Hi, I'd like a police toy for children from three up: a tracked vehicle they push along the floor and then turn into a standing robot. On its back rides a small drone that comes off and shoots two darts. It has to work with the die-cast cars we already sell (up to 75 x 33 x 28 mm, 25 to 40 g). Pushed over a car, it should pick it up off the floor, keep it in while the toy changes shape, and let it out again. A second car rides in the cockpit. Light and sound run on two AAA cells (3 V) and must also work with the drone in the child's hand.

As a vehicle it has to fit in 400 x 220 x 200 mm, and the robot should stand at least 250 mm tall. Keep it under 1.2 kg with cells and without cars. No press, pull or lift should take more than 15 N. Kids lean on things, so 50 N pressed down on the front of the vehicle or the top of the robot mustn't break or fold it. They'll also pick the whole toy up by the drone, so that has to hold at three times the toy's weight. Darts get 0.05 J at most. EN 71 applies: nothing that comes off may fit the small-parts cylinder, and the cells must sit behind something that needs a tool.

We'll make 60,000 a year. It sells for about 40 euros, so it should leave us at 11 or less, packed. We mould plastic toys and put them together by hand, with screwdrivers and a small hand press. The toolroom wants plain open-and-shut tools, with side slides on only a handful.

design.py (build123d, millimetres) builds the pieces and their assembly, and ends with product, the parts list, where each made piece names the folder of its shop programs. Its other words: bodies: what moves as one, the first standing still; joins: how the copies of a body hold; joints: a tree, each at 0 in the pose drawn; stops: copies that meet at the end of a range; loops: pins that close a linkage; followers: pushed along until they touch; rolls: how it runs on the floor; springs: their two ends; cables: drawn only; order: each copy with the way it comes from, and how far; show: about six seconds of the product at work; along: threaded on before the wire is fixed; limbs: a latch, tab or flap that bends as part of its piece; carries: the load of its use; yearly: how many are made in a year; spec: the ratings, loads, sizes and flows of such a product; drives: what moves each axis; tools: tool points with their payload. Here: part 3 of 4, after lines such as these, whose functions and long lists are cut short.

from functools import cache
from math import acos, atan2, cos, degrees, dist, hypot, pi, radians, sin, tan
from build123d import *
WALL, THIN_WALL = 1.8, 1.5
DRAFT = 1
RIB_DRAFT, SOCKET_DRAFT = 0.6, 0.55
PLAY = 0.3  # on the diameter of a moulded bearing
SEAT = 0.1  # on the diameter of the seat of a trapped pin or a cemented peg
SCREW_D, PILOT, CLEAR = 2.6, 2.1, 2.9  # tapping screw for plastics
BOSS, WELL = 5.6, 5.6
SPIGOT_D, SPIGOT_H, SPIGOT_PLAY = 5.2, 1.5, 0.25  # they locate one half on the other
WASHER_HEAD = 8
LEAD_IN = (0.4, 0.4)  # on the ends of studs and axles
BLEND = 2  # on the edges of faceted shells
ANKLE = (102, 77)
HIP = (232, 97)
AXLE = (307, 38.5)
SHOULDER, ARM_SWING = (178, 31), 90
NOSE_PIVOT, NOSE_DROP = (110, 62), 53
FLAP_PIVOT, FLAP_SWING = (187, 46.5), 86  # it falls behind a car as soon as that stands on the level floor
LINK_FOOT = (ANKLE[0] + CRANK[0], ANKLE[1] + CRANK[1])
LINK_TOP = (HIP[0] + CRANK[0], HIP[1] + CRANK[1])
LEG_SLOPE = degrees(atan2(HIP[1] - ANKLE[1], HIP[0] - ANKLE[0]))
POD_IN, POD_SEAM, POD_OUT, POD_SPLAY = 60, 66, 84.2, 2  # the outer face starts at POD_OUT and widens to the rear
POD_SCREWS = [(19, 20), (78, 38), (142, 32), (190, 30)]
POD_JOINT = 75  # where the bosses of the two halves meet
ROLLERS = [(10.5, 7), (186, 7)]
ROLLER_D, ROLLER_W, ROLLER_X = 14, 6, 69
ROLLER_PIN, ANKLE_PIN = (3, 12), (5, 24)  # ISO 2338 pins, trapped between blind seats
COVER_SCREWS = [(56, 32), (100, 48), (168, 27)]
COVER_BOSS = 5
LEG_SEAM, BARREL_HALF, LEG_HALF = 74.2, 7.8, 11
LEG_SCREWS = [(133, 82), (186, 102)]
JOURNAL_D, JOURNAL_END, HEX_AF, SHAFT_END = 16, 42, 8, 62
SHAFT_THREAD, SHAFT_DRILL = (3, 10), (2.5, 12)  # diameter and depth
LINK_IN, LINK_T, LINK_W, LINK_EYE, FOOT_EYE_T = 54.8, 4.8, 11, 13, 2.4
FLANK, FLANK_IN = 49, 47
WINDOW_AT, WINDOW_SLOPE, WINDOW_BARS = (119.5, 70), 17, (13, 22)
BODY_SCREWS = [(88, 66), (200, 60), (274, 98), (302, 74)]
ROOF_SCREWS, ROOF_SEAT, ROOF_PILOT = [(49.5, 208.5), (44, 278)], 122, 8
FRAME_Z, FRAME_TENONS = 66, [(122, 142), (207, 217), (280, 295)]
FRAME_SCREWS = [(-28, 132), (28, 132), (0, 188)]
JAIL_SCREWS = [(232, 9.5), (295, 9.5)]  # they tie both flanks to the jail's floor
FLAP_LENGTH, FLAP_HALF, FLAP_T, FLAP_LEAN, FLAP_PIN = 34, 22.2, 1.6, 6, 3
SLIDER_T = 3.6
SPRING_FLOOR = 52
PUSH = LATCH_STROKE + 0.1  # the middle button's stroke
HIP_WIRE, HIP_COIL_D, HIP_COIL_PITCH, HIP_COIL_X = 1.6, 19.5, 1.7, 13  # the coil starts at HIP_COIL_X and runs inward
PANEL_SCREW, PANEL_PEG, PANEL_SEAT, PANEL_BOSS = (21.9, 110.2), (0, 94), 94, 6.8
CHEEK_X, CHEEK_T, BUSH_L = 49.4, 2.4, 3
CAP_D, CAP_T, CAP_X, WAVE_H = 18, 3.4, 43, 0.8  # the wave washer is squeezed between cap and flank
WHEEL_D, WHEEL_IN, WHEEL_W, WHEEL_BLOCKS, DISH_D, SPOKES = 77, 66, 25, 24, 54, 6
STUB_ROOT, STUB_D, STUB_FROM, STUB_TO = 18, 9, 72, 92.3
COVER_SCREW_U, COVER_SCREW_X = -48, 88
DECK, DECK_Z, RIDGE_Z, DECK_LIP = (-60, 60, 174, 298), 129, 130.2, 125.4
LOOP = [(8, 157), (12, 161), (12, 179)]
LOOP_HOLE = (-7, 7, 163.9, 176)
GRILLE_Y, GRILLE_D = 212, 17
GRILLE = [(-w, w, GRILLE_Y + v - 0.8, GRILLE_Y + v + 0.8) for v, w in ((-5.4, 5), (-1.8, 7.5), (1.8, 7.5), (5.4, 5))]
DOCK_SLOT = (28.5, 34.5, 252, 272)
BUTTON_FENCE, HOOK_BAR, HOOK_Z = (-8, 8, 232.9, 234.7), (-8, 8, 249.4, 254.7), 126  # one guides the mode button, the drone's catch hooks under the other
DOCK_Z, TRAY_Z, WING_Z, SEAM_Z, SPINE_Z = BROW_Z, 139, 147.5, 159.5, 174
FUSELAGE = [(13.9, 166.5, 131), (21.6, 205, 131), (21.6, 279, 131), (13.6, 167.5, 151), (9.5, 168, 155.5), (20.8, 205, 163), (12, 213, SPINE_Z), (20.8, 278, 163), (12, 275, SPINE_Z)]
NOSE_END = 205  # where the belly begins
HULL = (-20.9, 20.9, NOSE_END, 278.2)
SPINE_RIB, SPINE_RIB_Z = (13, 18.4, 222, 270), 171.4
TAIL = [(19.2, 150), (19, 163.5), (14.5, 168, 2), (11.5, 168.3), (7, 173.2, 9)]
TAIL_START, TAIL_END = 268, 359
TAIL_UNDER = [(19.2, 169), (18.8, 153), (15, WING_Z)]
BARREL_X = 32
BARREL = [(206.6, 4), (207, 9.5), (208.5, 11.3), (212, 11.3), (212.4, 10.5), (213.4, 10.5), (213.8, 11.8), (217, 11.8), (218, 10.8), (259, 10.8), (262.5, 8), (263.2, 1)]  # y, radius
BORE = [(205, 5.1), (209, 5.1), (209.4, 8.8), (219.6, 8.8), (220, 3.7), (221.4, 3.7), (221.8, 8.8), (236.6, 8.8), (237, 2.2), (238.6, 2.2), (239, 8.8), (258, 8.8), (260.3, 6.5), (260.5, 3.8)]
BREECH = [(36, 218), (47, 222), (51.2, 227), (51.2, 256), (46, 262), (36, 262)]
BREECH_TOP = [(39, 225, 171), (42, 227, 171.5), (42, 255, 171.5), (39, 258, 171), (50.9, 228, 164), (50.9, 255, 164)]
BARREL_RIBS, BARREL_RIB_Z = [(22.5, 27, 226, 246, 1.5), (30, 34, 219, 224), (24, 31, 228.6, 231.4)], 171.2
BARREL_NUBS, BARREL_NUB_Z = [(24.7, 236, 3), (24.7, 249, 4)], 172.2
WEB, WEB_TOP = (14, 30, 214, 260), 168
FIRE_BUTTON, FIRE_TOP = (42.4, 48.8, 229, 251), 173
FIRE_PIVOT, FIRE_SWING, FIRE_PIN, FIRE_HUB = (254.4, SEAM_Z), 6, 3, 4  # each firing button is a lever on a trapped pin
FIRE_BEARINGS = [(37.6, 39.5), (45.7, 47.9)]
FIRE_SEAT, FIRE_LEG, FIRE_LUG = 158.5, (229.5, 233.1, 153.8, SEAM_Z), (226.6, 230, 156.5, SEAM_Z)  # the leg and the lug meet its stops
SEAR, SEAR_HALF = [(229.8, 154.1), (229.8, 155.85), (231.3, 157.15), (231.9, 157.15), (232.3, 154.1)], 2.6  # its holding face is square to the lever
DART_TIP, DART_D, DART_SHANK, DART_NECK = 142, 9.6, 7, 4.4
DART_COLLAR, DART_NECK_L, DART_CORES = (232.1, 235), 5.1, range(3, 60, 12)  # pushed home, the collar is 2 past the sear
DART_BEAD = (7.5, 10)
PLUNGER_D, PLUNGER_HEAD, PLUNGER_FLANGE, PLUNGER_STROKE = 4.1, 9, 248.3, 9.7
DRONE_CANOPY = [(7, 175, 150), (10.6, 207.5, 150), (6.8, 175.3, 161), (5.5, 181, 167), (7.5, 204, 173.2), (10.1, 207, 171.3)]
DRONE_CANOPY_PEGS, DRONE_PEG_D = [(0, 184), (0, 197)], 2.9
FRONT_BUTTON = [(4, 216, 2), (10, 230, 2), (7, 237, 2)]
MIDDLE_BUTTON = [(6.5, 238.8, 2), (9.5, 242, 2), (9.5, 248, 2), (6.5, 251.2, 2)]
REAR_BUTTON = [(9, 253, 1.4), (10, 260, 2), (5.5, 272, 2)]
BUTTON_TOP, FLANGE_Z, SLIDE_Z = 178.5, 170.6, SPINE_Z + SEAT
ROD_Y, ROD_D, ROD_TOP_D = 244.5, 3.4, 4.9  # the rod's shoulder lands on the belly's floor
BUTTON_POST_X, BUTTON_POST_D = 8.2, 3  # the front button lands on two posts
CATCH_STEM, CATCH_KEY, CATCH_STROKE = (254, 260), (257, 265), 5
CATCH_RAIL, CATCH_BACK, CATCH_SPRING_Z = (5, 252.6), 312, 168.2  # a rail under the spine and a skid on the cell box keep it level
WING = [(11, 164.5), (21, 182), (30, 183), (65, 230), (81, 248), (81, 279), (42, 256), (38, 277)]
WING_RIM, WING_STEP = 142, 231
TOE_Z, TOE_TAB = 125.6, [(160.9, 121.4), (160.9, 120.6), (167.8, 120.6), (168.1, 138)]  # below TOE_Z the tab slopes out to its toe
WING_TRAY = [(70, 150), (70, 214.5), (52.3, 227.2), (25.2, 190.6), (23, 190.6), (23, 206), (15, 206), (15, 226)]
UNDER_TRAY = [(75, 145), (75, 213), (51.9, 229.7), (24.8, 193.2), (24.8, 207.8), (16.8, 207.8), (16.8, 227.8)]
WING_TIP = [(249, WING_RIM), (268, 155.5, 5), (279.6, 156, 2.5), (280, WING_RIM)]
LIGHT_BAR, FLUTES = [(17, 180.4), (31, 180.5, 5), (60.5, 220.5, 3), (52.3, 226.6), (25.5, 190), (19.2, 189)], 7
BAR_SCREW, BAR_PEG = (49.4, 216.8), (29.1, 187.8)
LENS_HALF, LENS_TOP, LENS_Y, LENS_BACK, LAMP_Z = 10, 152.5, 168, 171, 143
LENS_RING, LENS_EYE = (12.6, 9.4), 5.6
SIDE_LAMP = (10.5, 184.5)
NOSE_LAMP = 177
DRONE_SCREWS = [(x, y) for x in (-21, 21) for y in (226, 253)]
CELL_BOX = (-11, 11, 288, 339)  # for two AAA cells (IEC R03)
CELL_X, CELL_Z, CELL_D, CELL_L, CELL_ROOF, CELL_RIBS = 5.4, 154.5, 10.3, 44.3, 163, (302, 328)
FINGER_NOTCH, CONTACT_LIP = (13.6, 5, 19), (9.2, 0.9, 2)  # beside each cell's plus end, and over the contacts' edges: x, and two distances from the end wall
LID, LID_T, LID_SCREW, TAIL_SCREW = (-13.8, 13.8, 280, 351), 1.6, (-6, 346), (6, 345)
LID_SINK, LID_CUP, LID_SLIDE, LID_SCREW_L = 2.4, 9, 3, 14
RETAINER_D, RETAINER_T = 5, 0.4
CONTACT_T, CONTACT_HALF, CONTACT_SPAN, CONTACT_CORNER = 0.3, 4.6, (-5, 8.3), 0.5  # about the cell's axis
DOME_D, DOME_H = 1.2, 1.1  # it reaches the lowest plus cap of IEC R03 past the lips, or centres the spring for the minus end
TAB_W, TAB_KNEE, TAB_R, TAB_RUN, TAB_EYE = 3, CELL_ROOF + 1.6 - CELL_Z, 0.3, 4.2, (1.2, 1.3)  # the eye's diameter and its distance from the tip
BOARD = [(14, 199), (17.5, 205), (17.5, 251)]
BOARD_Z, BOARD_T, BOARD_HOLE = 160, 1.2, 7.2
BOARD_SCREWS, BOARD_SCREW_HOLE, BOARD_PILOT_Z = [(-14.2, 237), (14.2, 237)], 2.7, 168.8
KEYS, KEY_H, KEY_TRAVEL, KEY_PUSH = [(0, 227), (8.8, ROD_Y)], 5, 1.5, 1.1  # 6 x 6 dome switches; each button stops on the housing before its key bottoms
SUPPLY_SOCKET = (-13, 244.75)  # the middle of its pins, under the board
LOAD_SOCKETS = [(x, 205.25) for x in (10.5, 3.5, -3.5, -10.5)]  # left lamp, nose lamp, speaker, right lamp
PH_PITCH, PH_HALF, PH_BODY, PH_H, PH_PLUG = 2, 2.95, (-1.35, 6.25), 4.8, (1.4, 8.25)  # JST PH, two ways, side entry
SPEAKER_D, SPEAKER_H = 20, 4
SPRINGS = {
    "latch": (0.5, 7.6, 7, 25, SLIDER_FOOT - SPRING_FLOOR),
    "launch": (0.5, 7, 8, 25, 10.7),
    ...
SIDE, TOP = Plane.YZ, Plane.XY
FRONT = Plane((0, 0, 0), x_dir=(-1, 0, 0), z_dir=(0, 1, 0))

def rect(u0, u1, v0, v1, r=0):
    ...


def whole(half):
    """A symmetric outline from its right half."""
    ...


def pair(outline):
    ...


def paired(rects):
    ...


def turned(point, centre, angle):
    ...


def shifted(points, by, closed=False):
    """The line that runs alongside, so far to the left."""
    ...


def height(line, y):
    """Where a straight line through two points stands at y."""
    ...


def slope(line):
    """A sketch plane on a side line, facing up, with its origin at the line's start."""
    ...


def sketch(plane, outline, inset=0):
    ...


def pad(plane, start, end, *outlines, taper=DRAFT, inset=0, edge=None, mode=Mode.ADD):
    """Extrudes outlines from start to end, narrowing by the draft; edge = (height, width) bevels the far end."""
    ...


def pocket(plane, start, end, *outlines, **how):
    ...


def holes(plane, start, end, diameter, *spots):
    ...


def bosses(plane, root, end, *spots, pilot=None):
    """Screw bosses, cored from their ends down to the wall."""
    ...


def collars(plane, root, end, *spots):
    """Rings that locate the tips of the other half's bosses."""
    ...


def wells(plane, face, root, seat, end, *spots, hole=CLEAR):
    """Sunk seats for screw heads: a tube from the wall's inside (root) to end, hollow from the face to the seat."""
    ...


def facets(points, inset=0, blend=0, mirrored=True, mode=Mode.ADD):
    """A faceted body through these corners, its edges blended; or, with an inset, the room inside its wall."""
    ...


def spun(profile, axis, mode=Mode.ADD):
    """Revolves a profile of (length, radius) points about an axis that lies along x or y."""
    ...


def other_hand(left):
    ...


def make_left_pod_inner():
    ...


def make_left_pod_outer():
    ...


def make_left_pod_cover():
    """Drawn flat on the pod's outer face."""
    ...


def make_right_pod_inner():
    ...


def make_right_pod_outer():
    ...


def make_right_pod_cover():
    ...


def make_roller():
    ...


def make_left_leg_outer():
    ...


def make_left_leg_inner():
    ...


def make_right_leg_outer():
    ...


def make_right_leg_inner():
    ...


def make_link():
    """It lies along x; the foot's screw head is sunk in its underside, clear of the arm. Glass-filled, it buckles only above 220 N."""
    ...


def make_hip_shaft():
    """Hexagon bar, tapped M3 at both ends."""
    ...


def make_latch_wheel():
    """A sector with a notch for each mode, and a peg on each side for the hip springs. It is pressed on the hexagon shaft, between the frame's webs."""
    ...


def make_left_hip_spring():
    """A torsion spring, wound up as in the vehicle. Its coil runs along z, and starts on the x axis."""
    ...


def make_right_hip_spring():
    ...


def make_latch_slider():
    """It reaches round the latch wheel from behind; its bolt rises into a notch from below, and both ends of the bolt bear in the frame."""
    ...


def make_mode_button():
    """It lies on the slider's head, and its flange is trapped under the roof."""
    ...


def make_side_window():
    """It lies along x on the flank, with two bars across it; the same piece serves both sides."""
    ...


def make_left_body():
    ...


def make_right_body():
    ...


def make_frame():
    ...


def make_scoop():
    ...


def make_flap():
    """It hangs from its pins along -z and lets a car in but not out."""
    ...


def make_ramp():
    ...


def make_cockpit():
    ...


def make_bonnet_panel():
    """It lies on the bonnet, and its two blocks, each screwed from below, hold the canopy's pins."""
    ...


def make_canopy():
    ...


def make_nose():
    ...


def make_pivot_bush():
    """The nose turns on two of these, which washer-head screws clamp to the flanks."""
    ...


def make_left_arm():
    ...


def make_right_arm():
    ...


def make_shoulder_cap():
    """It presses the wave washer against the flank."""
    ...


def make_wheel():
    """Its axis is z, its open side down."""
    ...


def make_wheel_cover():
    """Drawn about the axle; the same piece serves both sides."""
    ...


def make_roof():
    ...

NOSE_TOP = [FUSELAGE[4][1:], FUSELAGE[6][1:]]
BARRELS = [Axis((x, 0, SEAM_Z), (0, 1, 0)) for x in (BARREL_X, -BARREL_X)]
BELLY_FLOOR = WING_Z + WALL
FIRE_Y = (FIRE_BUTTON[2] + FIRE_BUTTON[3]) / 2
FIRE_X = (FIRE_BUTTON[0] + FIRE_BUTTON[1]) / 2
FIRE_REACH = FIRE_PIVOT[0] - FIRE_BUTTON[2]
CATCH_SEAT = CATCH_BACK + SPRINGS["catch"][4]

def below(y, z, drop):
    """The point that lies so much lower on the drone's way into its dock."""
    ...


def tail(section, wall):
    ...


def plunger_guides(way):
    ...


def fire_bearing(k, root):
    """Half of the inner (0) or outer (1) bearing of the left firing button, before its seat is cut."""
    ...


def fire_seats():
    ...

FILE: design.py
@cache
def make_drone_top():
    x0, x1, y0, y1 = FIRE_BUTTON
    breech = [(x, y, SEAM_Z - 3) for x, y in BREECH] + BREECH_TOP
    with BuildPart() as piece:
        with BuildPart():
            spun(BARREL, BARRELS[0])
            facets(breech, blend=BLEND, mirrored=False)
            pad(TOP, SEAM_Z - 3, WEB_TOP, rect(*WEB), edge=(1.5, 1.5))
            pad(TOP, WEB_TOP - 3, BARREL_RIB_Z, *[rect(*r) for r in BARREL_RIBS], taper=12)
            pad(TOP, WEB_TOP - 0.5, BARREL_NUB_Z, *BARREL_NUBS, taper=8)
            mirror(about=SIDE)
            add(tail(TAIL, 0))
            split(bisect_by=TOP.offset(SEAM_Z), keep=Keep.TOP)
        facets(FUSELAGE, blend=BLEND)
        pad(TOP, WEB_TOP - 3, SPINE_RIB_Z, *pair(rect(*SPINE_RIB)), taper=15)
        with BuildPart(mode=Mode.SUBTRACT):
            spun(BORE, BARRELS[0])
            pad(TOP, SEAM_Z - 1, WEB_TOP - WALL, rect(WEB[0], WEB[1] - 4, WEB[2] + WALL, WEB[3] - WALL))
            with BuildPart():
                facets([(x, y, z - 6 * (z < SEAM_Z)) for x, y, z in breech], WALL, mirrored=False)
                split(bisect_by=Plane((x0 - 3.6, 0, SEAM_Z), z_dir=(1, 0, -0.02)), keep=Keep.TOP)
            mirror(about=SIDE)
            facets(FUSELAGE, WALL)
            add(tail(TAIL, WALL))
        split(bisect_by=TOP.offset(TRAY_Z), keep=Keep.TOP)
        pocket(TOP, TRAY_Z - 1, SEAM_Z, rect(-x1 - 10, x1 + 10, NOSE_END - 0.6, TAIL_END + 10))
        # stops and bearings for the firing buttons, guides for the plungers, windows
        with BuildPart():
            pad(TOP, SPINE_Z, SEAM_Z, rect(x0 + 0.5, x1 + 1.2, y0 - 2.4, y0 - 0.6), taper=RIB_DRAFT)
            fire_bearing(1, SPINE_Z)
            with BuildPart(mode=Mode.INTERSECT):
                facets(breech, WALL / 2, mirrored=False)
            fire_bearing(0, WEB_TOP - 1.2)
            mirror(about=SIDE)
        fire_seats()
        plunger_guides(1)
        with BuildPart(mode=Mode.SUBTRACT):
            pad(TOP, SEAM_Z, SPINE_Z, rect(x0, x1, y0 - 1, y1), inset=-0.45, taper=RIB_DRAFT)
            with BuildPart(mode=Mode.INTERSECT):
                pad(SIDE, x0 - 1, x1 + 1, (*FIRE_PIVOT, 2 * FIRE_REACH + 0.9), taper=0)
            mirror(about=SIDE)
        pocket(TOP, SPINE_Z, FLANGE_Z + 1, whole(FRONT_BUTTON), whole(MIDDLE_BUTTON), inset=-0.25, taper=0)
        pocket(TOP, SPINE_Z, FLANGE_Z + 1, rect(-SLIDER_T / 2 - 0.15, SLIDER_T / 2 + 0.15, CATCH_KEY[0], CATCH_KEY[1] + CATCH_STROKE), taper=0)
        pocket(TOP, TRAY_Z, LENS_TOP, rect(-LENS_HALF - 0.3, LENS_HALF + 0.3, LENS_Y - 8, LENS_Y + 8), edge=(3, 3))
        pocket(TOP, TRAY_Z, LAMP_Z + 2.5, *pair(rect(13, 22, SIDE_LAMP[1] - 2.5, SIDE_LAMP[1] + 2.5)))
        with BuildPart():
            for x, y in DRONE_CANOPY_PEGS:
                pad(TOP, SPINE_Z, height(NOSE_TOP, y) - 4.5, (x, y, BOSS + 0.2))
            bosses(TOP, SPINE_Z, BOARD_Z + BOARD_T, *BOARD_SCREWS, pilot=BOARD_PILOT_Z)
            bosses(TOP, SPINE_Z, SEAM_Z, TAIL_SCREW, pilot=BOARD_PILOT_Z)
            # a channel for the catch's spring, closed by its seat
            pad(TOP, SPINE_Z, CELL_ROOF + 2.1, *pair(rect(3, 4.4, CATCH_BACK - 6, CATCH_SEAT + 1)), rect(-4.4, 4.4, CATCH_SEAT - 0.06, CATCH_SEAT + 1.6), taper=RIB_DRAFT)
            with BuildPart(mode=Mode.INTERSECT):
                facets(FUSELAGE, WALL / 2)
                add(tail(TAIL, WALL / 2))
        pocket(TOP, BOARD_Z + BOARD_T, BOARD_PILOT_Z, *[(*s, PILOT + 0.06) for s in BOARD_SCREWS], taper=RIB_DRAFT)
        pocket(TOP, SPINE_Z, LENS_TOP, *[(*p, DRONE_PEG_D + SEAT) for p in DRONE_CANOPY_PEGS], taper=RIB_DRAFT)
        bosses(TOP, WEB_TOP - WALL + 0.4, BELLY_FLOOR, *DRONE_SCREWS, pilot=WEB_TOP - 2.5)
    return piece.part


@cache
def make_drone_belly():
    x0, x1, y0, y1 = FIRE_BUTTON
    ledge = WING_Z + LID_T
    (u, v), cup = LID_SCREW, WELL / 2 + 1.3 + PLAY
    recess = rect(u - cup, u + cup, v - cup, v + cup + LID_SLIDE, cup - 0.5)
    (front, back), (reach, near, far), (lip, groove, face) = CELL_BOX[2:], FINGER_NOTCH, CONTACT_LIP
    notches = [rect(CELL_X, reach, front + near, front + far, 2), rect(-reach, -CELL_X, back - far, back - near, 2)]
    lips = paired([(lip, CELL_BOX[1] + 0.5, front + groove, front + face), (lip, CELL_BOX[1] + 0.5, back - face, back - groove)])
    tee = [rect(-0.7, 0.7, front - 0.5, front + face - 0.5), rect(-1.7, 1.7, front + groove, front + face)]
    slots = [(x, front) for x in (-CELL_X, CELL_X)] + [(0, back - 1)]
    with BuildPart() as piece:
        spun(BARREL, BARRELS[0])
        pad(TOP, SEAM_Z, WING_Z, BREECH, inset=0.1, edge=(2.5, 2.5))
        pad(TOP, SEAM_Z, WING_Z, rect(*WEB), inset=0.05)
        mirror(about=SIDE)
        pad(TOP, SEAM_Z, WING_Z, rect(*HULL))
        add(tail(TAIL_UNDER, 0))
        split(bisect_by=TOP.offset(SEAM_Z), keep=Keep.BOTTOM)
        with BuildPart(mode=Mode.SUBTRACT):
            spun(BORE, BARRELS[0])
            pad(TOP, SEAM_Z, BELLY_FLOOR, rect(WEB[0], WEB[1] - 4, WEB[2] + WALL, WEB[3] - WALL))
            pad(TOP, SEAM_Z, BELLY_FLOOR, BREECH, inset=WALL, taper=RIB_DRAFT, edge=(1.4, 1.4))
            pad(TOP, SEAM_Z, BELLY_FLOOR + 1.5, rect(BARREL_X - 3.3, x0, FIRE_LEG[0] - 0.7, FIRE_LEG[1] + 1.5), taper=RIB_DRAFT)
            mirror(about=SIDE)
            pad(TOP, SEAM_Z, BELLY_FLOOR, rect(HULL[0], HULL[1], NOSE_END - 4, HULL[3]), inset=WALL)
            add(tail(TAIL_UNDER, WALL))
        plunger_guides(-1)
        # each firing button has a spigot for its spring, a stop under its leg and two bearings
        with BuildPart():
            pad(TOP, BELLY_FLOOR, BELLY_FLOOR + 3, (FIRE_X, FIRE_Y, 2.6), taper=3)
            toe, low = turned(FIRE_LEG[0::2], FIRE_PIVOT, FIRE_SWING)
            pad(TOP, BELLY_FLOOR, low, rect(x0 + 0.5, x1 + 0.8, toe - 0.8, toe + 1))
            fire_bearing(0, BELLY_FLOOR)
            fire_bearing(1, BELLY_FLOOR)
            mirror(about=SIDE)
        fire_seats()
        # a rib under the board, with the two posts that stop the front button
        pad(TOP, BELLY_FLOOR, BOARD_Z, rect(-BUTTON_POST_X, BUTTON_POST_X, KEYS[0][1] - 0.75, KEYS[0][1] + 0.75), taper=RIB_DRAFT)
        pad(TOP, BELLY_FLOOR, FLANGE_Z - KEY_PUSH, *[(x, KEYS[0][1], BUTTON_POST_D + 0.2) for x in (-BUTTON_POST_X, BUTTON_POST_X)], taper=RIB_DRAFT, edge=LEAD_IN)
        # cell box with its ledge for the lid, cradles, finger notches, and grooves and slots for the contacts
        pad(TOP, BELLY_FLOOR, ledge + 1.6, rect(LID[0], LID[1], LID[2], LID[3] + LID_SLIDE), inset=-1.8)
        pad(TOP, BELLY_FLOOR, CELL_ROOF + 1.6, rect(*CELL_BOX), inset=-1.95, taper=RIB_DRAFT)
        pad(TOP, BELLY_FLOOR, CELL_Z + 4.5, *notches, inset=-1.4, taper=RIB_DRAFT)
        pad(TOP, ledge, SEAM_Z - 2, rect(TAIL_SCREW[0] - 3.4, TAIL_SCREW[0] + 3.4, back + 1, back + 3.5))
        pad(TOP, ledge, ledge + LID_CUP + 1.5, recess, inset=-1.5)
        bosses(TOP, ledge + LID_CUP, ledge + LID_CUP + 7, LID_SCREW)
        pocket(TOP, ledge, ledge + LID_CUP, recess)
        pocket(TOP, WING_Z, ledge, rect(LID[0], LID[1], LID[2], LID[3] + LID_SLIDE), inset=-0.2, taper=0)
        pocket(TOP, ledge, CELL_ROOF, rect(*CELL_BOX), inset=-0.15, taper=RIB_DRAFT)
        pad(TOP, CELL_ROOF, CELL_Z + CELL_D / 2 + 0.15, *[rect(CELL_BOX[0] - 0.5, CELL_BOX[1] + 0.5, y - 0.8, y + 0.8) for y in CELL_RIBS])
        pocket(TOP, ledge, CELL_Z + 3, *notches, taper=RIB_DRAFT)
        pad(TOP, CELL_ROOF, CELL_Z, *lips, *tee, taper=RIB_DRAFT)
        pocket(TOP, CELL_ROOF, CELL_ROOF + 2, *[rect(x - TAB_W / 2 - SEAT, x + TAB_W / 2 + SEAT, y, y + 1) for x, y in slots], taper=0)
        pocket(TOP, ledge + 3, BELLY_FLOOR, rect(-4.3, 4.3, LID[2] - 3.5, LID[2] + 5.8), taper=0)
        pocket(TOP, BELLY_FLOOR, WING_Z, rect(-4.3, 4.3, LID[2] - 0.2, LID[2] + 5.8), taper=0)
        wells(TOP, ledge, ledge + 1.6, SEAM_Z - WALL, SEAM_Z, TAIL_SCREW)
        collars(TOP, BELLY_FLOOR, BELLY_FLOOR + SPIGOT_H, *DRONE_SCREWS)
        # guides for the push rod and the dock catch
        holes(TOP, WING_Z, BELLY_FLOOR, ROD_D + 2 * SEAT, (0, ROD_Y))
        pad(TOP, BELLY_FLOOR, BELLY_FLOOR + 5, *pair(rect(SLIDER_T / 2 + 0.15, SLIDER_T / 2 + 1.7, CATCH_STEM[0] - 3, CATCH_STEM[1] + 2 * CATCH_STROKE)), taper=RIB_DRAFT)
        pocket(TOP, WING_Z, BELLY_FLOOR, rect(-SLIDER_T / 2 - 0.15, SLIDER_T / 2 + 0.15, CATCH_STEM[0] - 3.2, CATCH_STEM[1] + CATCH_STROKE + PLAY), taper=0)
        holes(TOP, WING_Z, BELLY_FLOOR, CLEAR, *DRONE_SCREWS)
    return piece.part


def lamp_cradle(plane, at, centre):
    """A wall with a round-bottomed notch for a 3 mm LED."""
    pad(plane, at, at + 1.8, rect(centre - 3.2, centre + 3.2, TRAY_Z - 0.5, LAMP_Z + 1), taper=0)
    pocket(plane, at, at + 1.8, (centre, LAMP_Z, 3.06), [(centre - 1.53, LAMP_Z), (centre + 1.53, LAMP_Z), (centre + 1.6, LAMP_Z + 2), (centre - 1.6, LAMP_Z + 2)], taper=0)

@cache
def make_wing_plate():
    under, tray_under = WING_Z - THIN_WALL, TRAY_Z - THIN_WALL
    tip_x = WING[4][0]
    with BuildPart() as piece:
        pad(TOP, DOCK_Z, WING_Z, whole(WING), edge=(3.5, 3.5))
        pocket(TOP, WING_Z, TRAY_Z, whole(WING_TRAY))
        with BuildPart():
            pad(SIDE, tip_x - 3.2, tip_x + 1, WING_TIP, taper=0)
            with BuildPart(mode=Mode.INTERSECT):
                pad(TOP, WING_RIM, SEAM_Z, rect(tip_x - 2.6, tip_x + 0.3, WING_STEP, CELL_BOX[2]), taper=2)
            mirror(about=SIDE)
        with BuildPart(mode=Mode.SUBTRACT):
            pad(TOP, DOCK_Z, under, whole(WING), inset=THIN_WALL, edge=(2.7, 2.7))
            pocket(TOP, WING_Z, tray_under, whole(UNDER_TRAY))
        pocket(TOP, DOCK_Z, WING_RIM, rect(-tip_x - 10, tip_x + 10, WING_STEP, CELL_BOX[2]), taper=10)
        with BuildPart():
            # a foot that stands on the roof and reaches into its slot
            pad(TOP, under, DECK_Z, rect(DOCK_SLOT[0], DOCK_SLOT[0] + 2.4, DOCK_SLOT[2] - 3, DOCK_SLOT[3] + 1), taper=RIB_DRAFT)
            pad(TOP, DECK_Z, DECK_Z - 5, rect(DOCK_SLOT[0] + 0.3, DOCK_SLOT[0] + 2.1, DOCK_SLOT[2] + 0.2, DOCK_SLOT[3] - 0.2), taper=2)
            pocket(SIDE, *DOCK_SLOT[:2], [(DOCK_SLOT[3] - 0.3, DECK_Z), below(DOCK_SLOT[3] - 0.3, DECK_Z, 6), (DOCK_SLOT[3] + 1, DECK_Z - 6), (DOCK_SLOT[3] + 1, DECK_Z)], taper=0)
            lamp_cradle(SIDE, SIDE_LAMP[0] + 1.05, SIDE_LAMP[1])
            pad(TOP, TRAY_Z, TRAY_Z + 3, rect(LENS_HALF - 4, LENS_HALF + 0.5, LENS_BACK + 0.05, LENS_BACK + 1.5))
            mirror(about=SIDE)
        lamp_cradle(FRONT, NOSE_LAMP - 2.85, 0)
        with BuildPart():
            front = [(WING[0][1] + (z - DOCK_Z) * tan(radians(DRAFT)), z) for z in (TOE_TAB[-1][1], TOE_Z)]
            pad(SIDE, LOOP_HOLE[0], LOOP_HOLE[1], front + TOE_TAB, taper=0)
            with BuildPart(mode=Mode.INTERSECT):
                pad(TOP, TRAY_Z, TOE_TAB[1][1] - 1, rect(LOOP_HOLE[0] + 0.1, LOOP_HOLE[1] - 0.1, LOOP[0][1], LOOP_HOLE[3]), taper=RIB_DRAFT)
        # the speaker's seat and its slots
        with BuildPart():
            pad(TOP, TRAY_Z, TRAY_Z + 2.5, (0, GRILLE_Y, SPEAKER_D + 3))
            holes(TOP, TRAY_Z, TRAY_Z + 2.5, SPEAKER_D + 0.1, (0, GRILLE_Y))
        pocket(TOP, TRAY_Z, tray_under, *[rect(*slot) for slot in GRILLE], taper=0)
        holes(TOP, WING_Z, tray_under, CLEAR, *DRONE_SCREWS, *whole([BAR_SCREW]))
        holes(TOP, TRAY_Z, tray_under, 2.6, *whole([BAR_PEG]))
        holes(TOP, WING_Z, under, ROD_D + 1, (0, ROD_Y))
        pocket(TOP, WING_Z, under, rect(-2.4, 2.4, CATCH_STEM[0] - 3.6, CATCH_STEM[1] + CATCH_STROKE + 0.6), taper=0)
    return piece.part


@cache
def make_left_light_bar():
    top = WING_Z + 0.7
    (u0, v0, _), (u1, v1, _) = shifted(LIGHT_BAR[1:3], 1.7)
    flutes = [(u0 + (u1 - u0) * (k + 2) / (FLUTES + 4), v0 + (v1 - v0) * (k + 2) / (FLUTES + 4), 2) for k in range(FLUTES)]
    with BuildPart() as piece:
        pad(TOP, TRAY_Z, top, LIGHT_BAR, edge=(1.6, 1.6))
        pocket(TOP, TRAY_Z, top - 1.5, LIGHT_BAR, inset=1.5, edge=(0.8, 0.8))
        pad(TOP, top - 1.5, TRAY_Z + 1, *flutes)
        pocket(TOP, TRAY_Z, LAMP_Z + 2.5, rect(15, 21, SIDE_LAMP[1] - 2.5, SIDE_LAMP[1] + 2.5))
        bosses(TOP, top - 1.5, TRAY_Z, BAR_SCREW)
        pad(TOP, top - 1.5, TRAY_Z - WALL, (*BAR_PEG, 2.6), taper=RIB_DRAFT)
    return piece.part


def make_right_light_bar():
    return other_hand(make_left_light_bar())


def make_nose_lens():
    face = whole([(LENS_HALF, TRAY_Z + 0.05), (LENS_HALF - 0.1, LENS_TOP - 3.2), (LENS_HALF - 3, LENS_TOP - 0.2)])
    centre = (0, (TRAY_Z + LENS_TOP) / 2)
    with BuildPart() as piece:
        pad(FRONT, LENS_BACK, LENS_Y + 1.4, whole([(LENS_HALF + 1.4, TRAY_Z + 0.05), (LENS_HALF + 1.2, LENS_TOP - 3.2), (LENS_HALF - 3, LENS_TOP - 0.2)]), taper=0)
        pad(FRONT, LENS_Y + 1.4, LENS_Y, face, taper=0)
        pad(FRONT, LENS_Y, LENS_Y - 1, (*centre, LENS_RING[0]), taper=20)
        pocket(FRONT, LENS_Y - 1, LENS_Y, (*centre, LENS_RING[1]), taper=20)
        pad(FRONT, LENS_Y, LENS_Y - 1.2, (*centre, LENS_EYE), taper=35)
        pocket(FRONT, LENS_BACK, LENS_Y + 1.6, (*centre, LENS_RING[0] - 2), taper=10)
    return piece.part


def make_drone_canopy():
    with BuildPart() as piece:
        facets(DRONE_CANOPY, blend=BLEND / 2)
        facets(DRONE_CANOPY, 1.2, mode=Mode.SUBTRACT)
        split(bisect_by=slope(NOSE_TOP), keep=Keep.TOP)
        for x, y in DRONE_CANOPY_PEGS:
            root = height([DRONE_CANOPY[3][1:], DRONE_CANOPY[4][1:]], y) - 0.7
            pad(TOP, root, height(NOSE_TOP, y) - 4.3, (x, y, DRONE_PEG_D), inset=(SPINE_Z - root) * tan(radians(RIB_DRAFT)), taper=RIB_DRAFT)
    return piece.part


def key_cap(plan, top, gap=0):
    """A hollow cap whose flange lies under the drone's spine."""
    pad(TOP, FLANGE_Z, SPINE_Z - WALL - gap, whole(plan), inset=-0.7, taper=0)
    pad(TOP, SPINE_Z - WALL - gap, top, whole(plan), edge=(0.9, 0.9))
    pocket(TOP, FLANGE_Z, top - WALL, whole(plan), inset=1.5)


def make_front_button():
    """It rests on its key with room above its flange, so that the shell never holds the key down."""
    with BuildPart() as piece:
        key_cap(FRONT_BUTTON, BUTTON_TOP - 1, gap=0.4)
        pad(TOP, BUTTON_TOP - 1 - WALL, BOARD_Z + BOARD_T + KEY_H, (*KEYS[0], 3.4))
    return piece.part


def make_middle_button():
    """Its rod goes through the drone and presses the mode button in the roof."""
    with BuildPart() as piece:
        key_cap(MIDDLE_BUTTON, BUTTON_TOP)
        pad(TOP, BUTTON_TOP - WALL, BELLY_FLOOR + PUSH, (0, ROD_Y, ROD_TOP_D), taper=RIB_DRAFT)
        pad(TOP, BELLY_FLOOR + PUSH, DOCK_Z, (0, ROD_Y, ROD_D), taper=RIB_DRAFT, edge=LEAD_IN)
        pad(TOP, FLANGE_Z, BOARD_Z + BOARD_T + KEY_H + PUSH - KEY_PUSH, (KEYS[1][0] + 0.3, KEYS[1][1], 2), taper=3)
    return piece.part


def make_rear_button():
    """A thumb slide, cemented onto the dock catch."""
    base, lip, key = SLIDE_Z, REAR_BUTTON[0][1], rect(-SLIDER_T / 2, SLIDER_T / 2, *CATCH_KEY)
    with BuildPart() as piece:
        pad(TOP, base, BUTTON_TOP, whole(REAR_BUTTON), edge=(0.9, 0.9))
        pad(TOP, BUTTON_TOP - 1, BUTTON_TOP + 1.2, rect(-8.2, 8.2, lip + 0.4, lip + 4), taper=20)
        pocket(TOP, base, BUTTON_TOP - WALL, whole(REAR_BUTTON), inset=1.5)
        pad(TOP, BUTTON_TOP - WALL, base, key, inset=-1.3)
        pocket(TOP, base, BUTTON_TOP - WALL, key, inset=-SEAT / 2, taper=0)
    return piece.part


def make_dock_catch():
    """It slides under the spine, with its spring high in the tail, near the thumb's line; its barb hooks under the bar at the front of the roof's window."""
    (front, back), barb, foot, z = CATCH_STEM, HOOK_Z - 0.4, BELLY_FLOOR + PLAY, CATCH_SPRING_Z
    ceiling, key, (a, b), seat, (half, rail) = SPINE_Z - WALL - SEAT, BUTTON_TOP - WALL, CATCH_KEY, CATCH_BACK, CATCH_RAIL
    knee, heel, skid, arm = barb + 1.2, back + 2 * CATCH_STROKE, CELL_ROOF + 1.6 + SEAT, z + 3
    outline = [(front, barb), (front - 3, barb), (front - 3, barb - 1.5), (front - 2, barb - 4.2), below(back, knee, 5.4), (back, knee), (back, foot), (heel, foot), (heel, foot + 2), (b - 2, foot + 6),
               (b - 2, skid - 3), (b + 4, skid + 1), (seat - 7, skid + 1), (seat - 6, skid), (seat, skid), (seat, z - 1.4), (seat + 7, z - 1.4), (seat + 7, z + 1.4), (seat, z + 1.4), (seat, arm),
               (b, arm), (b, key), (b - 1.5, key), (b - 2, key - 0.5), (a + 2, key - 0.5), (a + 1.5, key), (a, key), (a, ceiling), (rail, ceiling), (rail, ceiling - 2.2), (front, ceiling - 2.2)]
    with BuildPart() as piece:
        pad(SIDE, 0, SLIDER_T / 2, outline, taper=RIB_DRAFT)
        pad(SIDE, 0, half, rect(rail, a, ceiling - 2.2, ceiling), taper=RIB_DRAFT)
        mirror(about=SIDE)
    return piece.part


@cache
def make_left_fire_button():
    """A lever. Its leg reaches under the dart, where the sear stands in the dart's neck and drops 2.3, twice the depth that it holds by."""
    x0, x1, y0, y1 = FIRE_BUTTON
    (y, z), inner, outer, shank = FIRE_PIVOT, *FIRE_BEARINGS, BARREL_X + DART_SHANK / 2
    crown = Plane((x0, 0, FIRE_TOP + 0.8), z_dir=(0.8, 0, 1))
    with BuildPart() as piece:
        # the cap's front is an arc about the pivot
        for side in (x0, x1):
            with BuildPart():
                pad(SIDE, FIRE_X, side, rect(y0 - 1, y1, FIRE_SEAT, FIRE_TOP), taper=RIB_DRAFT)
                with BuildPart(mode=Mode.INTERSECT):
                    pad(SIDE, FIRE_X, side, (y, z, 2 * FIRE_REACH), taper=RIB_DRAFT)
            pad(SIDE, FIRE_X, (4 * FIRE_X + side) / 5, rect(FIRE_Y - 1.3, FIRE_Y + 1.3, FIRE_SEAT - 2.5, FIRE_SEAT + 1), taper=RIB_DRAFT)
        split(bisect_by=crown, keep=Keep.BOTTOM)
        pad(SIDE, FIRE_X, x0, rect(*FIRE_LUG), [(y1 - 1, FIRE_SEAT), (y, FIRE_SEAT), (y, z + 1.4), (y1 - 1, z + 4.5)], taper=RIB_DRAFT)
        pad(SIDE, FIRE_X, inner[1] + 0.1, (y, z, FIRE_HUB), taper=RIB_DRAFT)
        for end in (inner[0] + 0.2, outer[1] - 0.2):
            pad(SIDE, FIRE_X, end, (y, z, FIRE_PIN), taper=0)
        pad(SIDE, FIRE_X, shank + 0.7, rect(*FIRE_LEG), taper=RIB_DRAFT)
        pad(SIDE, shank + 0.7, BARREL_X - SEAR_HALF, SEAR, taper=RIB_DRAFT)
        with BuildPart(mode=Mode.SUBTRACT):
            pad(SIDE, x0, x1 - THIN_WALL, [(y0 + 2, z + 1), (y1 - 1.7, z + 1), (y1 - 1.7, FIRE_TOP - 2.5), (y0 + 4.4, FIRE_TOP - 2.5)])
            split(bisect_by=crown.offset(-THIN_WALL), keep=Keep.BOTTOM)
    return piece.part


def make_right_fire_button():
    return other_hand(make_left_fire_button())


def make_dart():
    """Along y from its tip; cored from below between cross webs."""
    r, shank, neck = DART_D / 2, DART_SHANK / 2, DART_NECK / 2
    step, collar, end = BORE[3][0] - 1.8 - DART_TIP, DART_COLLAR[0] - DART_TIP, DART_COLLAR[1] - DART_TIP
    with BuildPart() as piece:
        with BuildSketch():
            with BuildLine():
                RadiusArc((0, 0), (r, r), -r)
                Polyline((r, r), (r, DART_BEAD[0]), (r + 0.4, DART_BEAD[0] + 0.5), (r + 0.4, DART_BEAD[1] - 0.5), (r, DART_BEAD[1]),
                         (r, step - 1), (shank, step), (shank, collar - DART_NECK_L - 0.8), (neck, collar - DART_NECK_L), (neck, collar), (shank, collar + 0.03), (shank, end - 1.5), (shank - 1.4, end), (0, end), (0, 0))
            make_face()
        revolve(axis=Axis.Y)
        pocket(TOP, -r - 1, r - 2.6, *[rect(1.9 - r, r - 1.9, y, y + 10.6, 1.5) for y in DART_CORES], rect(1.9 - r, r - 1.9, DART_CORES[-1] + 12, step - 2.5, 1.5), taper=2)
        pocket(TOP, -r, shank - 1.8, rect(-1.5, 1.5, step - 1.2, collar - DART_NECK_L - 2, 1), taper=2)
    return piece.part


def make_plunger():
    """Along z from its nose."""
    flange = PLUNGER_FLANGE - DART_COLLAR[1]
    with BuildPart() as piece:
        pad(TOP, flange, flange + 1.5, (0, 0, PLUNGER_HEAD), taper=0)
        pad(TOP, flange, 0, (0, 0, PLUNGER_D), taper=RIB_DRAFT, edge=(0.4, 0.4))
        pad(TOP, flange + 1.5, flange + 5.5, (0, 0, 5.6), taper=3)
        pocket(TOP, flange + 5.5, flange - 1, (0, 0, 2))
    return piece.part


def make_battery_lid():
    top = WING_Z + LID_T
    with BuildPart() as piece:
        pad(TOP, WING_Z, top, rect(*LID), taper=0)
        pad(SIDE, -4, 4, [(LID[2] - 2.8, BELLY_FLOOR + 0.05), (LID[2], BELLY_FLOOR + 0.05), (LID[2], top - 0.5), (LID[2] + 2.4, top - 0.5), (LID[2] + 1.4, top + 1.6), (LID[2] - 2.8, top + 1.6)], taper=0)
        # the screw's head is sunk; its retaining washer travels with it in the cup, further than the screw has to come out
        pad(TOP, top, top + LID_CUP, (*LID_SCREW, WELL + 2.6))
        pocket(TOP, WING_Z, WING_Z + LID_SINK, (*LID_SCREW, WELL))
        pocket(TOP, top + LID_CUP, top + LID_SINK, (*LID_SCREW, RETAINER_D + 2 * PLAY))
        holes(TOP, WING_Z, top + LID_CUP, CLEAR, LID_SCREW)
    return piece.part


def contact_plate(centres, tab_end):
    """A plate that stands in grooves at the cell box's end, with a dome for each cell and one tab."""
    t, dome = CONTACT_T, [(x, 0, DOME_D + 2 * DOME_H) for x in centres]
    with BuildPart() as plate:
        pad(TOP, 0, t, rect(centres[0] - CONTACT_HALF, centres[-1] + CONTACT_HALF, *CONTACT_SPAN, CONTACT_CORNER), rect(-TAB_W / 2, TAB_W / 2, CONTACT_SPAN[1], tab_end), taper=0)
        pad(TOP, t, t + DOME_H, *dome, taper=45)
        pocket(TOP, 0, DOME_H, *dome, taper=45)
    return plate.part


def contact(centres):
    """Once the plate is in, its tab is bent over the box's wall."""
    with BuildPart() as plate:
        add(contact_plate(centres, TAB_KNEE))
        with BuildSketch(SIDE):
            with BuildLine():
                bend = JernArc((TAB_KNEE, CONTACT_T / 2), (1, 0), TAB_R + CONTACT_T / 2, -90)
                Line(bend @ 1, bend @ 1 + (bend % 1) * TAB_RUN)
            trace(line_width=CONTACT_T)
        extrude(amount=TAB_W / 2, both=True)
    return plate.part


def make_cell_contact():
    with BuildPart() as piece:
        add(contact([0]))
        holes(FRONT, TAB_KNEE, TAB_KNEE + 2, TAB_EYE[0], (0, TAB_EYE[1] - TAB_R - TAB_RUN))
    return piece.part


def make_bridge_contact():
    return contact([-CELL_X, CELL_X])


def make_board():
    with BuildPart() as piece:
        pad(TOP, 0, BOARD_T, whole(BOARD), taper=0)
        holes(TOP, 0, BOARD_T, BOARD_SCREW_HOLE, *BOARD_SCREWS)
        holes(TOP, 0, BOARD_T, BOARD_HOLE, (0, ROD_Y))
        holes(TOP, 0, BOARD_T, BUTTON_POST_D + 2 * PLAY, *whole([(BUTTON_POST_X, KEYS[0][1])]))
    return piece.part


def spring(name):
    wire, outer, _, _, fitted = SPRINGS[name]
    with BuildPart() as coil:
        with BuildSketch():
            Circle(outer / 2)
            Circle(outer / 2 - wire, mode=Mode.SUBTRACT)
        extrude(amount=fitted)
    return coil.part


def make_latch_spring():
    return spring("latch")


def make_launch_spring():
    return spring("launch")


def make_trigger_spring():
    return spring("trigger")


def make_button_spring():
    return spring("button")


def make_catch_spring():
    return spring("catch")


def make_cell_spring():
    return spring("cell")


# ---- Bought parts
def turned_part(profile):
    """From (radius, z) points."""
    with BuildPart() as part:
        revolve(sketch(Plane.XZ, profile), Axis.Z)
    return part.part


def screw(d, length, head, head_h, point, washer=0):
    rim = [(washer / 2, 0), (washer / 2, 0.6), (head / 2, 0.6)] if washer else [(head / 2, 0)]
    with BuildPart() as part:
        add(turned_part([(0, -length), (d * (0.1 if point > 1 else 0.38), -length), (d / 2, point - length), (d / 2, 0), *rim, (head / 2, head_h * 0.58), (head / 3, head_h), (0, head_h)]))
        pocket(TOP, head_h, head_h - 1.2, rect(-1.2, 1.2, -0.3, 0.3), rect(-0.3, 0.3, -1.2, 1.2), taper=0)
    return part.part


def make_screw():
    return screw(SCREW_D, 8, 4.9, 2.16, 2.08)


def make_long_screw():
    return screw(SCREW_D, 10, 4.9, 2.16, 2.08)


def make_lid_screw():
    return screw(SCREW_D, LID_SCREW_L, 4.9, 2.16, 2.08)


def make_washer_screw():
    return screw(SCREW_D, 8, 4.9, 2.2, 2.08, WASHER_HEAD)


def make_nose_screw():
    return screw(SCREW_D, 10, 4.9, 2.2, 2.08, WASHER_HEAD)


def make_retainer():
    bore = SCREW_D - SEAT / 2
    return turned_part([(bore / 2, 0), (RETAINER_D / 2, 0), (RETAINER_D / 2, RETAINER_T), (bore / 2, RETAINER_T)])


def make_shaft_screw():
    return screw(3, 12, 5.6, 2.4, 0.36)


def pin(d, length):
    return turned_part([(0, 0), (0.4 * d, 0), (d / 2, d / 10), (d / 2, length - d / 10), (0.4 * d, length), (0, length)])


def make_ankle_pin():
    return pin(*ANKLE_PIN)


def make_roller_pin():
    return pin(*ROLLER_PIN)


def make_wave_washer():
    return turned_part([(4.2, 0), (8, 0), (8, WAVE_H), (4.2, WAVE_H)])


def make_cell():
    r = CELL_D / 2
    return turned_part([(0, 0), (r - 0.4, 0), (r, 0.5), (r, 42.6), (r - 0.4, 43.1), (1.85, 43.1), (1.85, CELL_L), (0, CELL_L)])


def make_led():
    with BuildPart() as part:
        add(turned_part([(0, 0), (1.9, 0), (1.9, 1), (1.5, 1), (1.5, 5.16, 1.4), (0, 5.16)]))
        pad(TOP, 0, -4, *pair(rect(1, 1.5, -0.25, 0.25)), taper=0)
    return part.part


def make_speaker():
    r = SPEAKER_D / 2
    return turned_part([(0, 0.8), (r - 1.2, 0.3), (r - 1.2, 0), (r, 0), (r, 2.2), (r / 2, 2.8), (r / 2, SPEAKER_H), (0, SPEAKER_H)])


def make_key_body():
    with BuildPart() as part:
        pad(TOP, 0, 3.5, rect(-3, 3, -3, 3), taper=0)
        holes(TOP, 3.5, 2 - KEY_TRAVEL, 3.6, (0, 0))
    return part.part


def make_key_stem():
    return turned_part([(0, 2), (1.75, 2), (1.75, KEY_H), (0, KEY_H)])


def plug_nose(grip=0):
    """What enters the socket, with its key."""
    half = PH_HALF - 0.5 + grip
    return [(-half, 0.5 - grip), (half, 0.5 - grip), (half, PH_H - 1 + grip), (half - 1.5, PH_H - 1 + grip), (half - 1.5, PH_H - 0.5 + grip), (-half, PH_H - 0.5 + grip)]


def make_socket():
    with BuildPart() as part:
        pad(TOP, 0, PH_H, rect(-PH_HALF, PH_HALF, *PH_BODY), taper=0)
        pocket(FRONT, PH_BODY[1], PH_PLUG[0], plug_nose(), taper=0)
    return part.part


def make_plug():
    with BuildPart() as part:
        pad(FRONT, PH_PLUG[0], PH_BODY[1], plug_nose(grip=0.01), taper=0)
        pad(FRONT, PH_BODY[1], PH_PLUG[1], rect(-PH_HALF, PH_HALF, 0.2, PH_H - 0.1), taper=0)
    return part.part


# ---- Places
X, Y, Z = (1, 0, 0), (0, 1, 0), (0, 0, 1)
NX, NY, NZ = (-1, 0, 0), (0, -1, 0), (0, 0, -1)
SIDES = (1, -1)  # left, right


def aim(point, way, x_dir=None):
    """Stands a piece at a point, with its z along the way."""
    return Location(Plane(point, x_dir=x_dir, z_dir=way))


def across(x, spots, way=1):
    """The same places on the left and on the right, with z pointing outward (1) or inward (-1)."""
    return [aim((s * x, *spot), (s * way, 0, 0), NZ) for s in SIDES for spot in spots]


def on_pod(s):
    return Pos(s * POD_OUT, 0, 0) * Rot(0, 0, -s * POD_SPLAY)


def names(piece, first, last=None):
    return [f"{piece}-{k}" for k in range(first, (last or first) + 1)]


if __name__ == "__main__":
    tapping, long_screw, washer_screw, shaft_screw = make_screw(), make_long_screw(), make_washer_screw(), make_shaft_screw()
    roller, roller_pin, ankle_pin, link, side_window = make_roller(), make_roller_pin(), make_ankle_pin(), make_link(), make_side_window()
    wheel, wheel_cover, cap, wave_washer, bush = make_wheel(), make_wheel_cover(), make_shoulder_cap(), make_wave_washer(), make_pivot_bush()
    dart, plunger, launch_spring, trigger_spring = make_dart(), make_plunger(), make_launch_spring(), make_trigger_spring()
    cell, cell_contact, led, key_body, key_stem = make_cell(), make_cell_contact(), make_led(), make_key_body(), make_key_stem()
    leg_way, cell_gap, cell_spring = (0, cos(radians(LEG_SLOPE)), sin(radians(LEG_SLOPE))), CONTACT_T + SPRINGS["cell"][4], make_cell_spring()
    socket, plug, ports = make_socket(), make_plug(), [aim((*SUPPLY_SOCKET, BOARD_Z), NZ, NX), *[aim((*s, BOARD_Z), NZ, X) for s in LOAD_SOCKETS]]
    assembly = Compound(children=[
        Location() * make_left_pod_inner(),  # Left pod inner-1
        Location() * make_left_pod_outer(),  # Left pod outer-1
        on_pod(1) * make_left_pod_cover(),  # Left pod cover-1
        Location() * make_right_pod_inner(),  # Right pod inner-1
        Location() * make_right_pod_outer(),  # Right pod outer-1
        on_pod(-1) * make_right_pod_cover(),  # Right pod cover-1
        *[p * roller for p in across(ROLLER_X, ROLLERS)],  # Roller
        *[p * roller_pin for p in across(ROLLER_X - ROLLER_PIN[1] / 2, ROLLERS)],  # Roller pin
        *[p * ankle_pin for p in across(POD_IN + 1.6, [ANKLE])],  # Ankle pin
        Location() * make_left_leg_inner(),  # Left leg inner-1
        Location() * make_left_leg_outer(),  # Left leg outer-1
        Location() * make_right_leg_inner(),  # Right leg inner-1
        Location() * make_right_leg_outer(),  # Right leg outer-1
        *[aim((s * (LINK_IN + LINK_T / 2), *LINK_FOOT), (s, 0, 0), leg_way) * link for s in SIDES],  # Link
        Pos(0, *HIP) * make_hip_shaft(),  # Hip shaft-1
        Pos(0, *HIP) * make_latch_wheel(),  # Latch wheel-1
        aim((HIP_COIL_X, *HIP), NX, NZ) * make_left_hip_spring(),  # Left hip spring-1
        aim((-HIP_COIL_X, *HIP), NX, NZ) * make_right_hip_spring(),  # Right hip spring-1
        Location() * make_latch_slider(),  # Latch slider-1
        Pos(0, HIP[0], SPRING_FLOOR) * make_latch_spring(),  # Latch spring-1
        Location() * make_mode_button(),  # Mode button-1
        Location() * make_left_body(),  # Left body-1
        Location() * make_right_body(),  # Right body-1
        *[aim((s * FLANK, *WINDOW_AT), (s, 0, 0), (0, cos(radians(WINDOW_SLOPE)), sin(radians(WINDOW_SLOPE)))) * side_window for s in SIDES],  # Side window
        Location() * make_frame(),  # Frame-1
        Location() * make_scoop(),  # Scoop-1
        Pos(0, *FLAP_PIVOT) * Rot(FLAP_LEAN, 0, 0) * make_flap(),  # Flap-1
        Location() * make_ramp(),  # Ramp-1
        Location() * make_cockpit(),  # Cockpit-1
        Location() * make_bonnet_panel(),  # Bonnet panel-1
        Location() * make_canopy(),  # Canopy-1
        Location() * make_nose(),  # Nose-1
        *[p * bush for p in across(FLANK, [NOSE_PIVOT])],  # Pivot bush
        Location() * make_left_arm(),  # Left arm-1
        Location() * make_right_arm(),  # Right arm-1
        *[p * cap for p in across(CAP_X, [SHOULDER])],  # Shoulder cap
        *[p * wave_washer for p in across((FLANK_IN + CAP_X + CAP_T - WAVE_H) / 2, [SHOULDER])],  # Wave washer
        *[p * wheel for p in across(WHEEL_IN, [AXLE])],  # Wheel
        *[Pos(0, *AXLE) * Rot(0, a, 0) * wheel_cover for a in (0, 180)],  # Wheel cover
        Location() * make_roof(),  # Roof-1
        Location() * make_drone_top(),  # Drone top-1
        Location() * make_drone_belly(),  # Drone belly-1
        Location() * make_wing_plate(),  # Wing plate-1
        Location() * make_left_light_bar(),  # Left light bar-1
        Location() * make_right_light_bar(),  # Right light bar-1
        Location() * make_nose_lens(),  # Nose lens-1
        Location() * make_drone_canopy(),  # Drone canopy-1
        Location() * make_front_button(),  # Front button-1
        Location() * make_middle_button(),  # Middle button-1
        Pos(0, ROD_Y, BELLY_FLOOR) * make_button_spring(),  # Button spring-1
        Location() * make_rear_button(),  # Rear button-1
        Location() * make_dock_catch(),  # Dock catch-1
        aim((0, CATCH_BACK, CATCH_SPRING_Z), Y) * make_catch_spring(),  # Catch spring-1
        Location() * make_left_fire_button(),  # Left fire button-1
        Location() * make_right_fire_button(),  # Right fire button-1
        *[Pos(s * FIRE_X, FIRE_Y, BELLY_FLOOR) * trigger_spring for s in SIDES],  # Trigger spring
        *[Pos(s * BARREL_X, DART_TIP, SEAM_Z) * dart for s in SIDES],  # Dart
        *[aim((s * BARREL_X, DART_COLLAR[1], SEAM_Z), Y) * plunger for s in SIDES],  # Plunger
        *[aim((s * BARREL_X, PLUNGER_FLANGE + 1.5, SEAM_Z), Y) * launch_spring for s in SIDES],  # Launch spring
        Location() * make_battery_lid(),  # Battery lid-1
        aim((CELL_X, CELL_BOX[3] - cell_gap, CELL_Z), NY) * cell,  # Cell-1
        aim((-CELL_X, CELL_BOX[2] + cell_gap, CELL_Z), Y) * cell,  # Cell-2
        *[aim((s * CELL_X, CELL_BOX[2], CELL_Z), Y, NX) * cell_contact for s in SIDES],  # Cell contact
        aim((0, CELL_BOX[3], CELL_Z), NY, X) * make_bridge_contact(),  # Bridge contact-1
        aim((CELL_X, CELL_BOX[3] - CONTACT_T, CELL_Z), NY) * cell_spring,  # Cell spring-1
        aim((-CELL_X, CELL_BOX[2] + CONTACT_T, CELL_Z), Y) * cell_spring,  # Cell spring-2
        Pos(0, 0, BOARD_Z) * make_board(),  # Board-1
        *[p * socket for p in ports],  # Socket
        *[p * plug for p in ports],  # Plug
        *[Pos(*k, BOARD_Z + BOARD_T) * key_body for k in KEYS],  # Key switch
        *[Pos(*k, BOARD_Z + BOARD_T) * key_stem for k in KEYS],  # Key stem
        *[p * led for p in [aim((s * SIDE_LAMP[0], SIDE_LAMP[1], LAMP_Z), (s, 0, 0), Y) for s in SIDES] + [aim((0, NOSE_LAMP, LAMP_Z), NY, X)]],  # LED
        Pos(0, GRILLE_Y, TRAY_Z) * make_speaker(),  # Speaker-1
        *[p * tapping for p in across(POD_JOINT - WALL, POD_SCREWS, -1)],  # Screw
        *[p * tapping for p in across(LEG_SEAM - WALL, LEG_SCREWS, -1)],  # Screw
        *[p * tapping for p in across(CAP_X, [SHOULDER], -1)],  # Screw
        *[p * tapping for p in across(STUB_TO + WALL, [AXLE]) + across(COVER_SCREW_X + WALL, [(AXLE[0] + COVER_SCREW_U, AXLE[1])])],  # Screw
        *[aim((*p, FRAME_Z), NZ) * tapping for p in FRAME_SCREWS],  # Screw
        *[Pos(*p, ROOF_SEAT + WALL) * tapping for p in whole(ROOF_SCREWS)],  # Screw
        *[aim((*p, BOARD_Z), NZ) * tapping for p in BOARD_SCREWS],  # Screw
        *[aim((*p, TRAY_Z - THIN_WALL), NZ) * tapping for p in whole([BAR_SCREW])],  # Screw
        aim((*TAIL_SCREW, SEAM_Z - WALL), NZ) * tapping,  # Screw-30
        aim((*LID_SCREW, WING_Z + LID_SINK), NZ) * make_lid_screw(),  # Lid screw-1
        Pos(*LID_SCREW, WING_Z + LID_T + LID_CUP - RETAINER_T - SEAT) * make_retainer(),  # Retainer-1
        *[aim((-SPIGOT_H - WALL, *p), NX) * long_screw for p in BODY_SCREWS],  # Long screw
        *[aim((*p, WING_Z - THIN_WALL), NZ) * long_screw for p in DRONE_SCREWS],  # Long screw
        *[p * long_screw for p in across(FLANK, JAIL_SCREWS)],  # Long screw
        *[on_pod(s) * aim((-s * COVER_BOSS, *p), (-s, 0, 0)) * washer_screw for s in SIDES for p in COVER_SCREWS],  # Washer screw
        *[p * washer_screw for p in across(LINK_IN + LINK_T - FOOT_EYE_T - 0.2, [LINK_FOOT], -1) + across(LINK_IN + LINK_T + 0.2, [LINK_TOP])],  # Washer screw
        *[aim((*p, PANEL_SEAT - WALL), NZ) * washer_screw for p in whole([PANEL_SCREW])],  # Washer screw
        *[p * make_nose_screw() for p in across(FLANK + BUSH_L, [NOSE_PIVOT])],  # Nose screw
        *[p * shaft_screw for p in across(LEG_SEAM - LEG_HALF + 2 * WALL, [HIP])],  # Shaft screw
    ])

# ---- The product
BLACK, WHITE, BLUE, GREY, ORANGE = "#232325 plastic", "#f2f1f4 plastic", "#1f3c8c plastic", "#65666a plastic", "#f23c1c plastic"
GREEN, YELLOW, NATURAL = "clear #a8c838 plastic", "clear #d8d820 plastic", "#ece9e0 plastic"
POM = "acetal (POM)"
MADE = [
    ("ABS", BLACK, "Left pod inner, Left pod outer, Right pod inner, Right pod outer, Left leg inner, Left leg outer, Right leg inner, Right leg outer, Ramp"),
    ("ABS", WHITE, "Left pod cover, Right pod cover, Left arm, Right arm, Wheel cover, Roof, Mode button, Wing plate"),
    ("ABS", BLUE, "Left body, Right body, Frame, Cockpit, Bonnet panel, Drone top, Drone belly, Battery lid"),
    ("ABS", GREY, "Nose"),
    ("ABS", ORANGE, "Front button, Middle button, Rear button, Dock catch"),
    ("PP", BLACK, "Wheel"),
    ("PP", ORANGE, "Dart"),
    ("PP", BLUE, "Scoop, Flap"),
    (POM, ORANGE, "Left fire button, Right fire button"),
    (POM, BLACK, "Roller, Pivot bush"),
    ("PA6-GF30", BLACK, "Link"),
    (POM, NATURAL, "Latch wheel, Latch slider, Shoulder cap, Plunger"),
    ("copolyester", GREEN, "Canopy, Side window, Drone canopy"),
    ("copolyester", YELLOW, "Left light bar, Right light bar, Nose lens"),
    ("aluminium 6061-T6", "aluminium", "Hip shaft"),
    ("steel DC01", "nickel", "Cell contact, Bridge contact"),
    ("spring steel", "nickel", "Cell spring"),
    ("spring steel", "spring steel", "Latch spring, Launch spring, Trigger spring, Button spring, Catch spring, Left hip spring, Right hip spring"),
    ("FR4", "green", "Board"),
]
PIECES = {name: {"folder": name.lower().replace(" ", "_"), "material": material, "finish": finish} for material, finish, row in MADE for name in row.split(", ")}
for tabbed in ("Cell contact", "Bridge contact"):
    PIECES[tabbed]["set"] = True
PIECES["Hip shaft"]["threads"] = [{"male": False, "d": SHAFT_THREAD[0], "pitch": 0.5, "from": [s * SHAFT_END, 0, 0], "to": [s * (SHAFT_END - SHAFT_THREAD[1]), 0, 0]} for s in SIDES]
KEY = "silicone-dome key switch 6 x 6 x 5, closes at 0.8 of its 1.5 travel, 12 V 50 mA"


def washer_head(length, grams):
    return {"bought": f"washer-head tapping screw {SCREW_D} x {length}", "material": "steel", "finish": "zinc steel", "grams": grams,
            "threads": [{"male": True, "d": SCREW_D, "pitch": -1.17, "from": [0, 0, 0], "to": [0, 0, -length]}]}

PIECES |= {
    "Screw": {"bought": "TAPPING 2.6x8"},
    "Long screw": {"bought": "TAPPING 2.6x10"},
    "Lid screw": {"bought": f"TAPPING 2.6x{LID_SCREW_L}"},
    "Washer screw": washer_head(8, 0.7),
    "Nose screw": washer_head(10, 0.8),
    "Retainer": {"bought": "nylon retaining washer for a 2.6 screw, 5 x 0.4", "material": "PA6", "finish": "white plastic", "grams": 0.01},
    "Shaft screw": {"bought": "ISO7045 M3x12"},  # ordered with a nylon locking patch
    "Ankle pin": {"bought": "ISO2338 5x24"},
    "Roller pin": {"bought": "ISO2338 3x12"},
    "Wave washer": {"bought": "wave spring washer 8.4 x 16 x 0.2, 1.4 high, 25 N at 0.6", "material": "spring steel", "finish": "blackened steel", "grams": 0.25, "flexible": True},
    "Cell": {"bought": "CELL AAA"},
    "LED": {"bought": "LED 3"},
    "Speaker": {"bought": "speaker 20 mm, 8 ohm 0.25 W", "material": "steel", "finish": "zinc steel", "grams": 2.5},
    "Key switch": {"bought": KEY, "material": "PA6", "finish": "black plastic", "grams": 0.2},
    "Key stem": {"bought": KEY, "material": "PA6", "finish": "black plastic", "grams": 0.05},
    "Socket": {"bought": "JST S2B-PH-K socket, 2 ways, 2 A", "material": "PA6", "finish": "white plastic", "grams": 0.15},
    "Plug": {"bought": "JST PHR-2 plug with crimp contacts, 2 A", "material": "PA6", "finish": "white plastic", "grams": 0.1},
}


def hinge(name, on, moves, at, axis=X, x=0, **more):
    return {"name": name, "type": "hinge", "on": on, "moves": moves, "at": [x, *at], "axis": axis, **more}


def slide(name, on, at, axis, stroke, **more):
    return {"name": name, "type": "slide", "on": on, "moves": name, "at": at, "axis": axis, "range": [0, stroke], **more}


def stop(joint, at, *between):
    return {"joint": joint, "at": at, "between": between}


def coil(copy, fixed, moving, start, way, name):
    return {"copy": copy, "from": [fixed, start], "to": [moving, [p + w * SPRINGS[name][4] for p, w in zip(start, way)]]}


def put(copies, way=None, travel=30, **more):
    return {"put": [copies] if isinstance(copies, str) else copies, **({"from": way, "travel": travel} if way else {}), **more}


def wire(colour, *points):
    """28 AWG, inside the drone."""
    ways = [[b - a for a, b in zip(points[max(k - 1, 0)], points[min(k + 1, len(points) - 1)])] for k in range(len(points))]
    return {"d": 0.8, "finish": colour + " plastic", "through": [["drone", p, [round(v / hypot(*w), 3) for v in w]] for p, w in zip(points, ways)]}
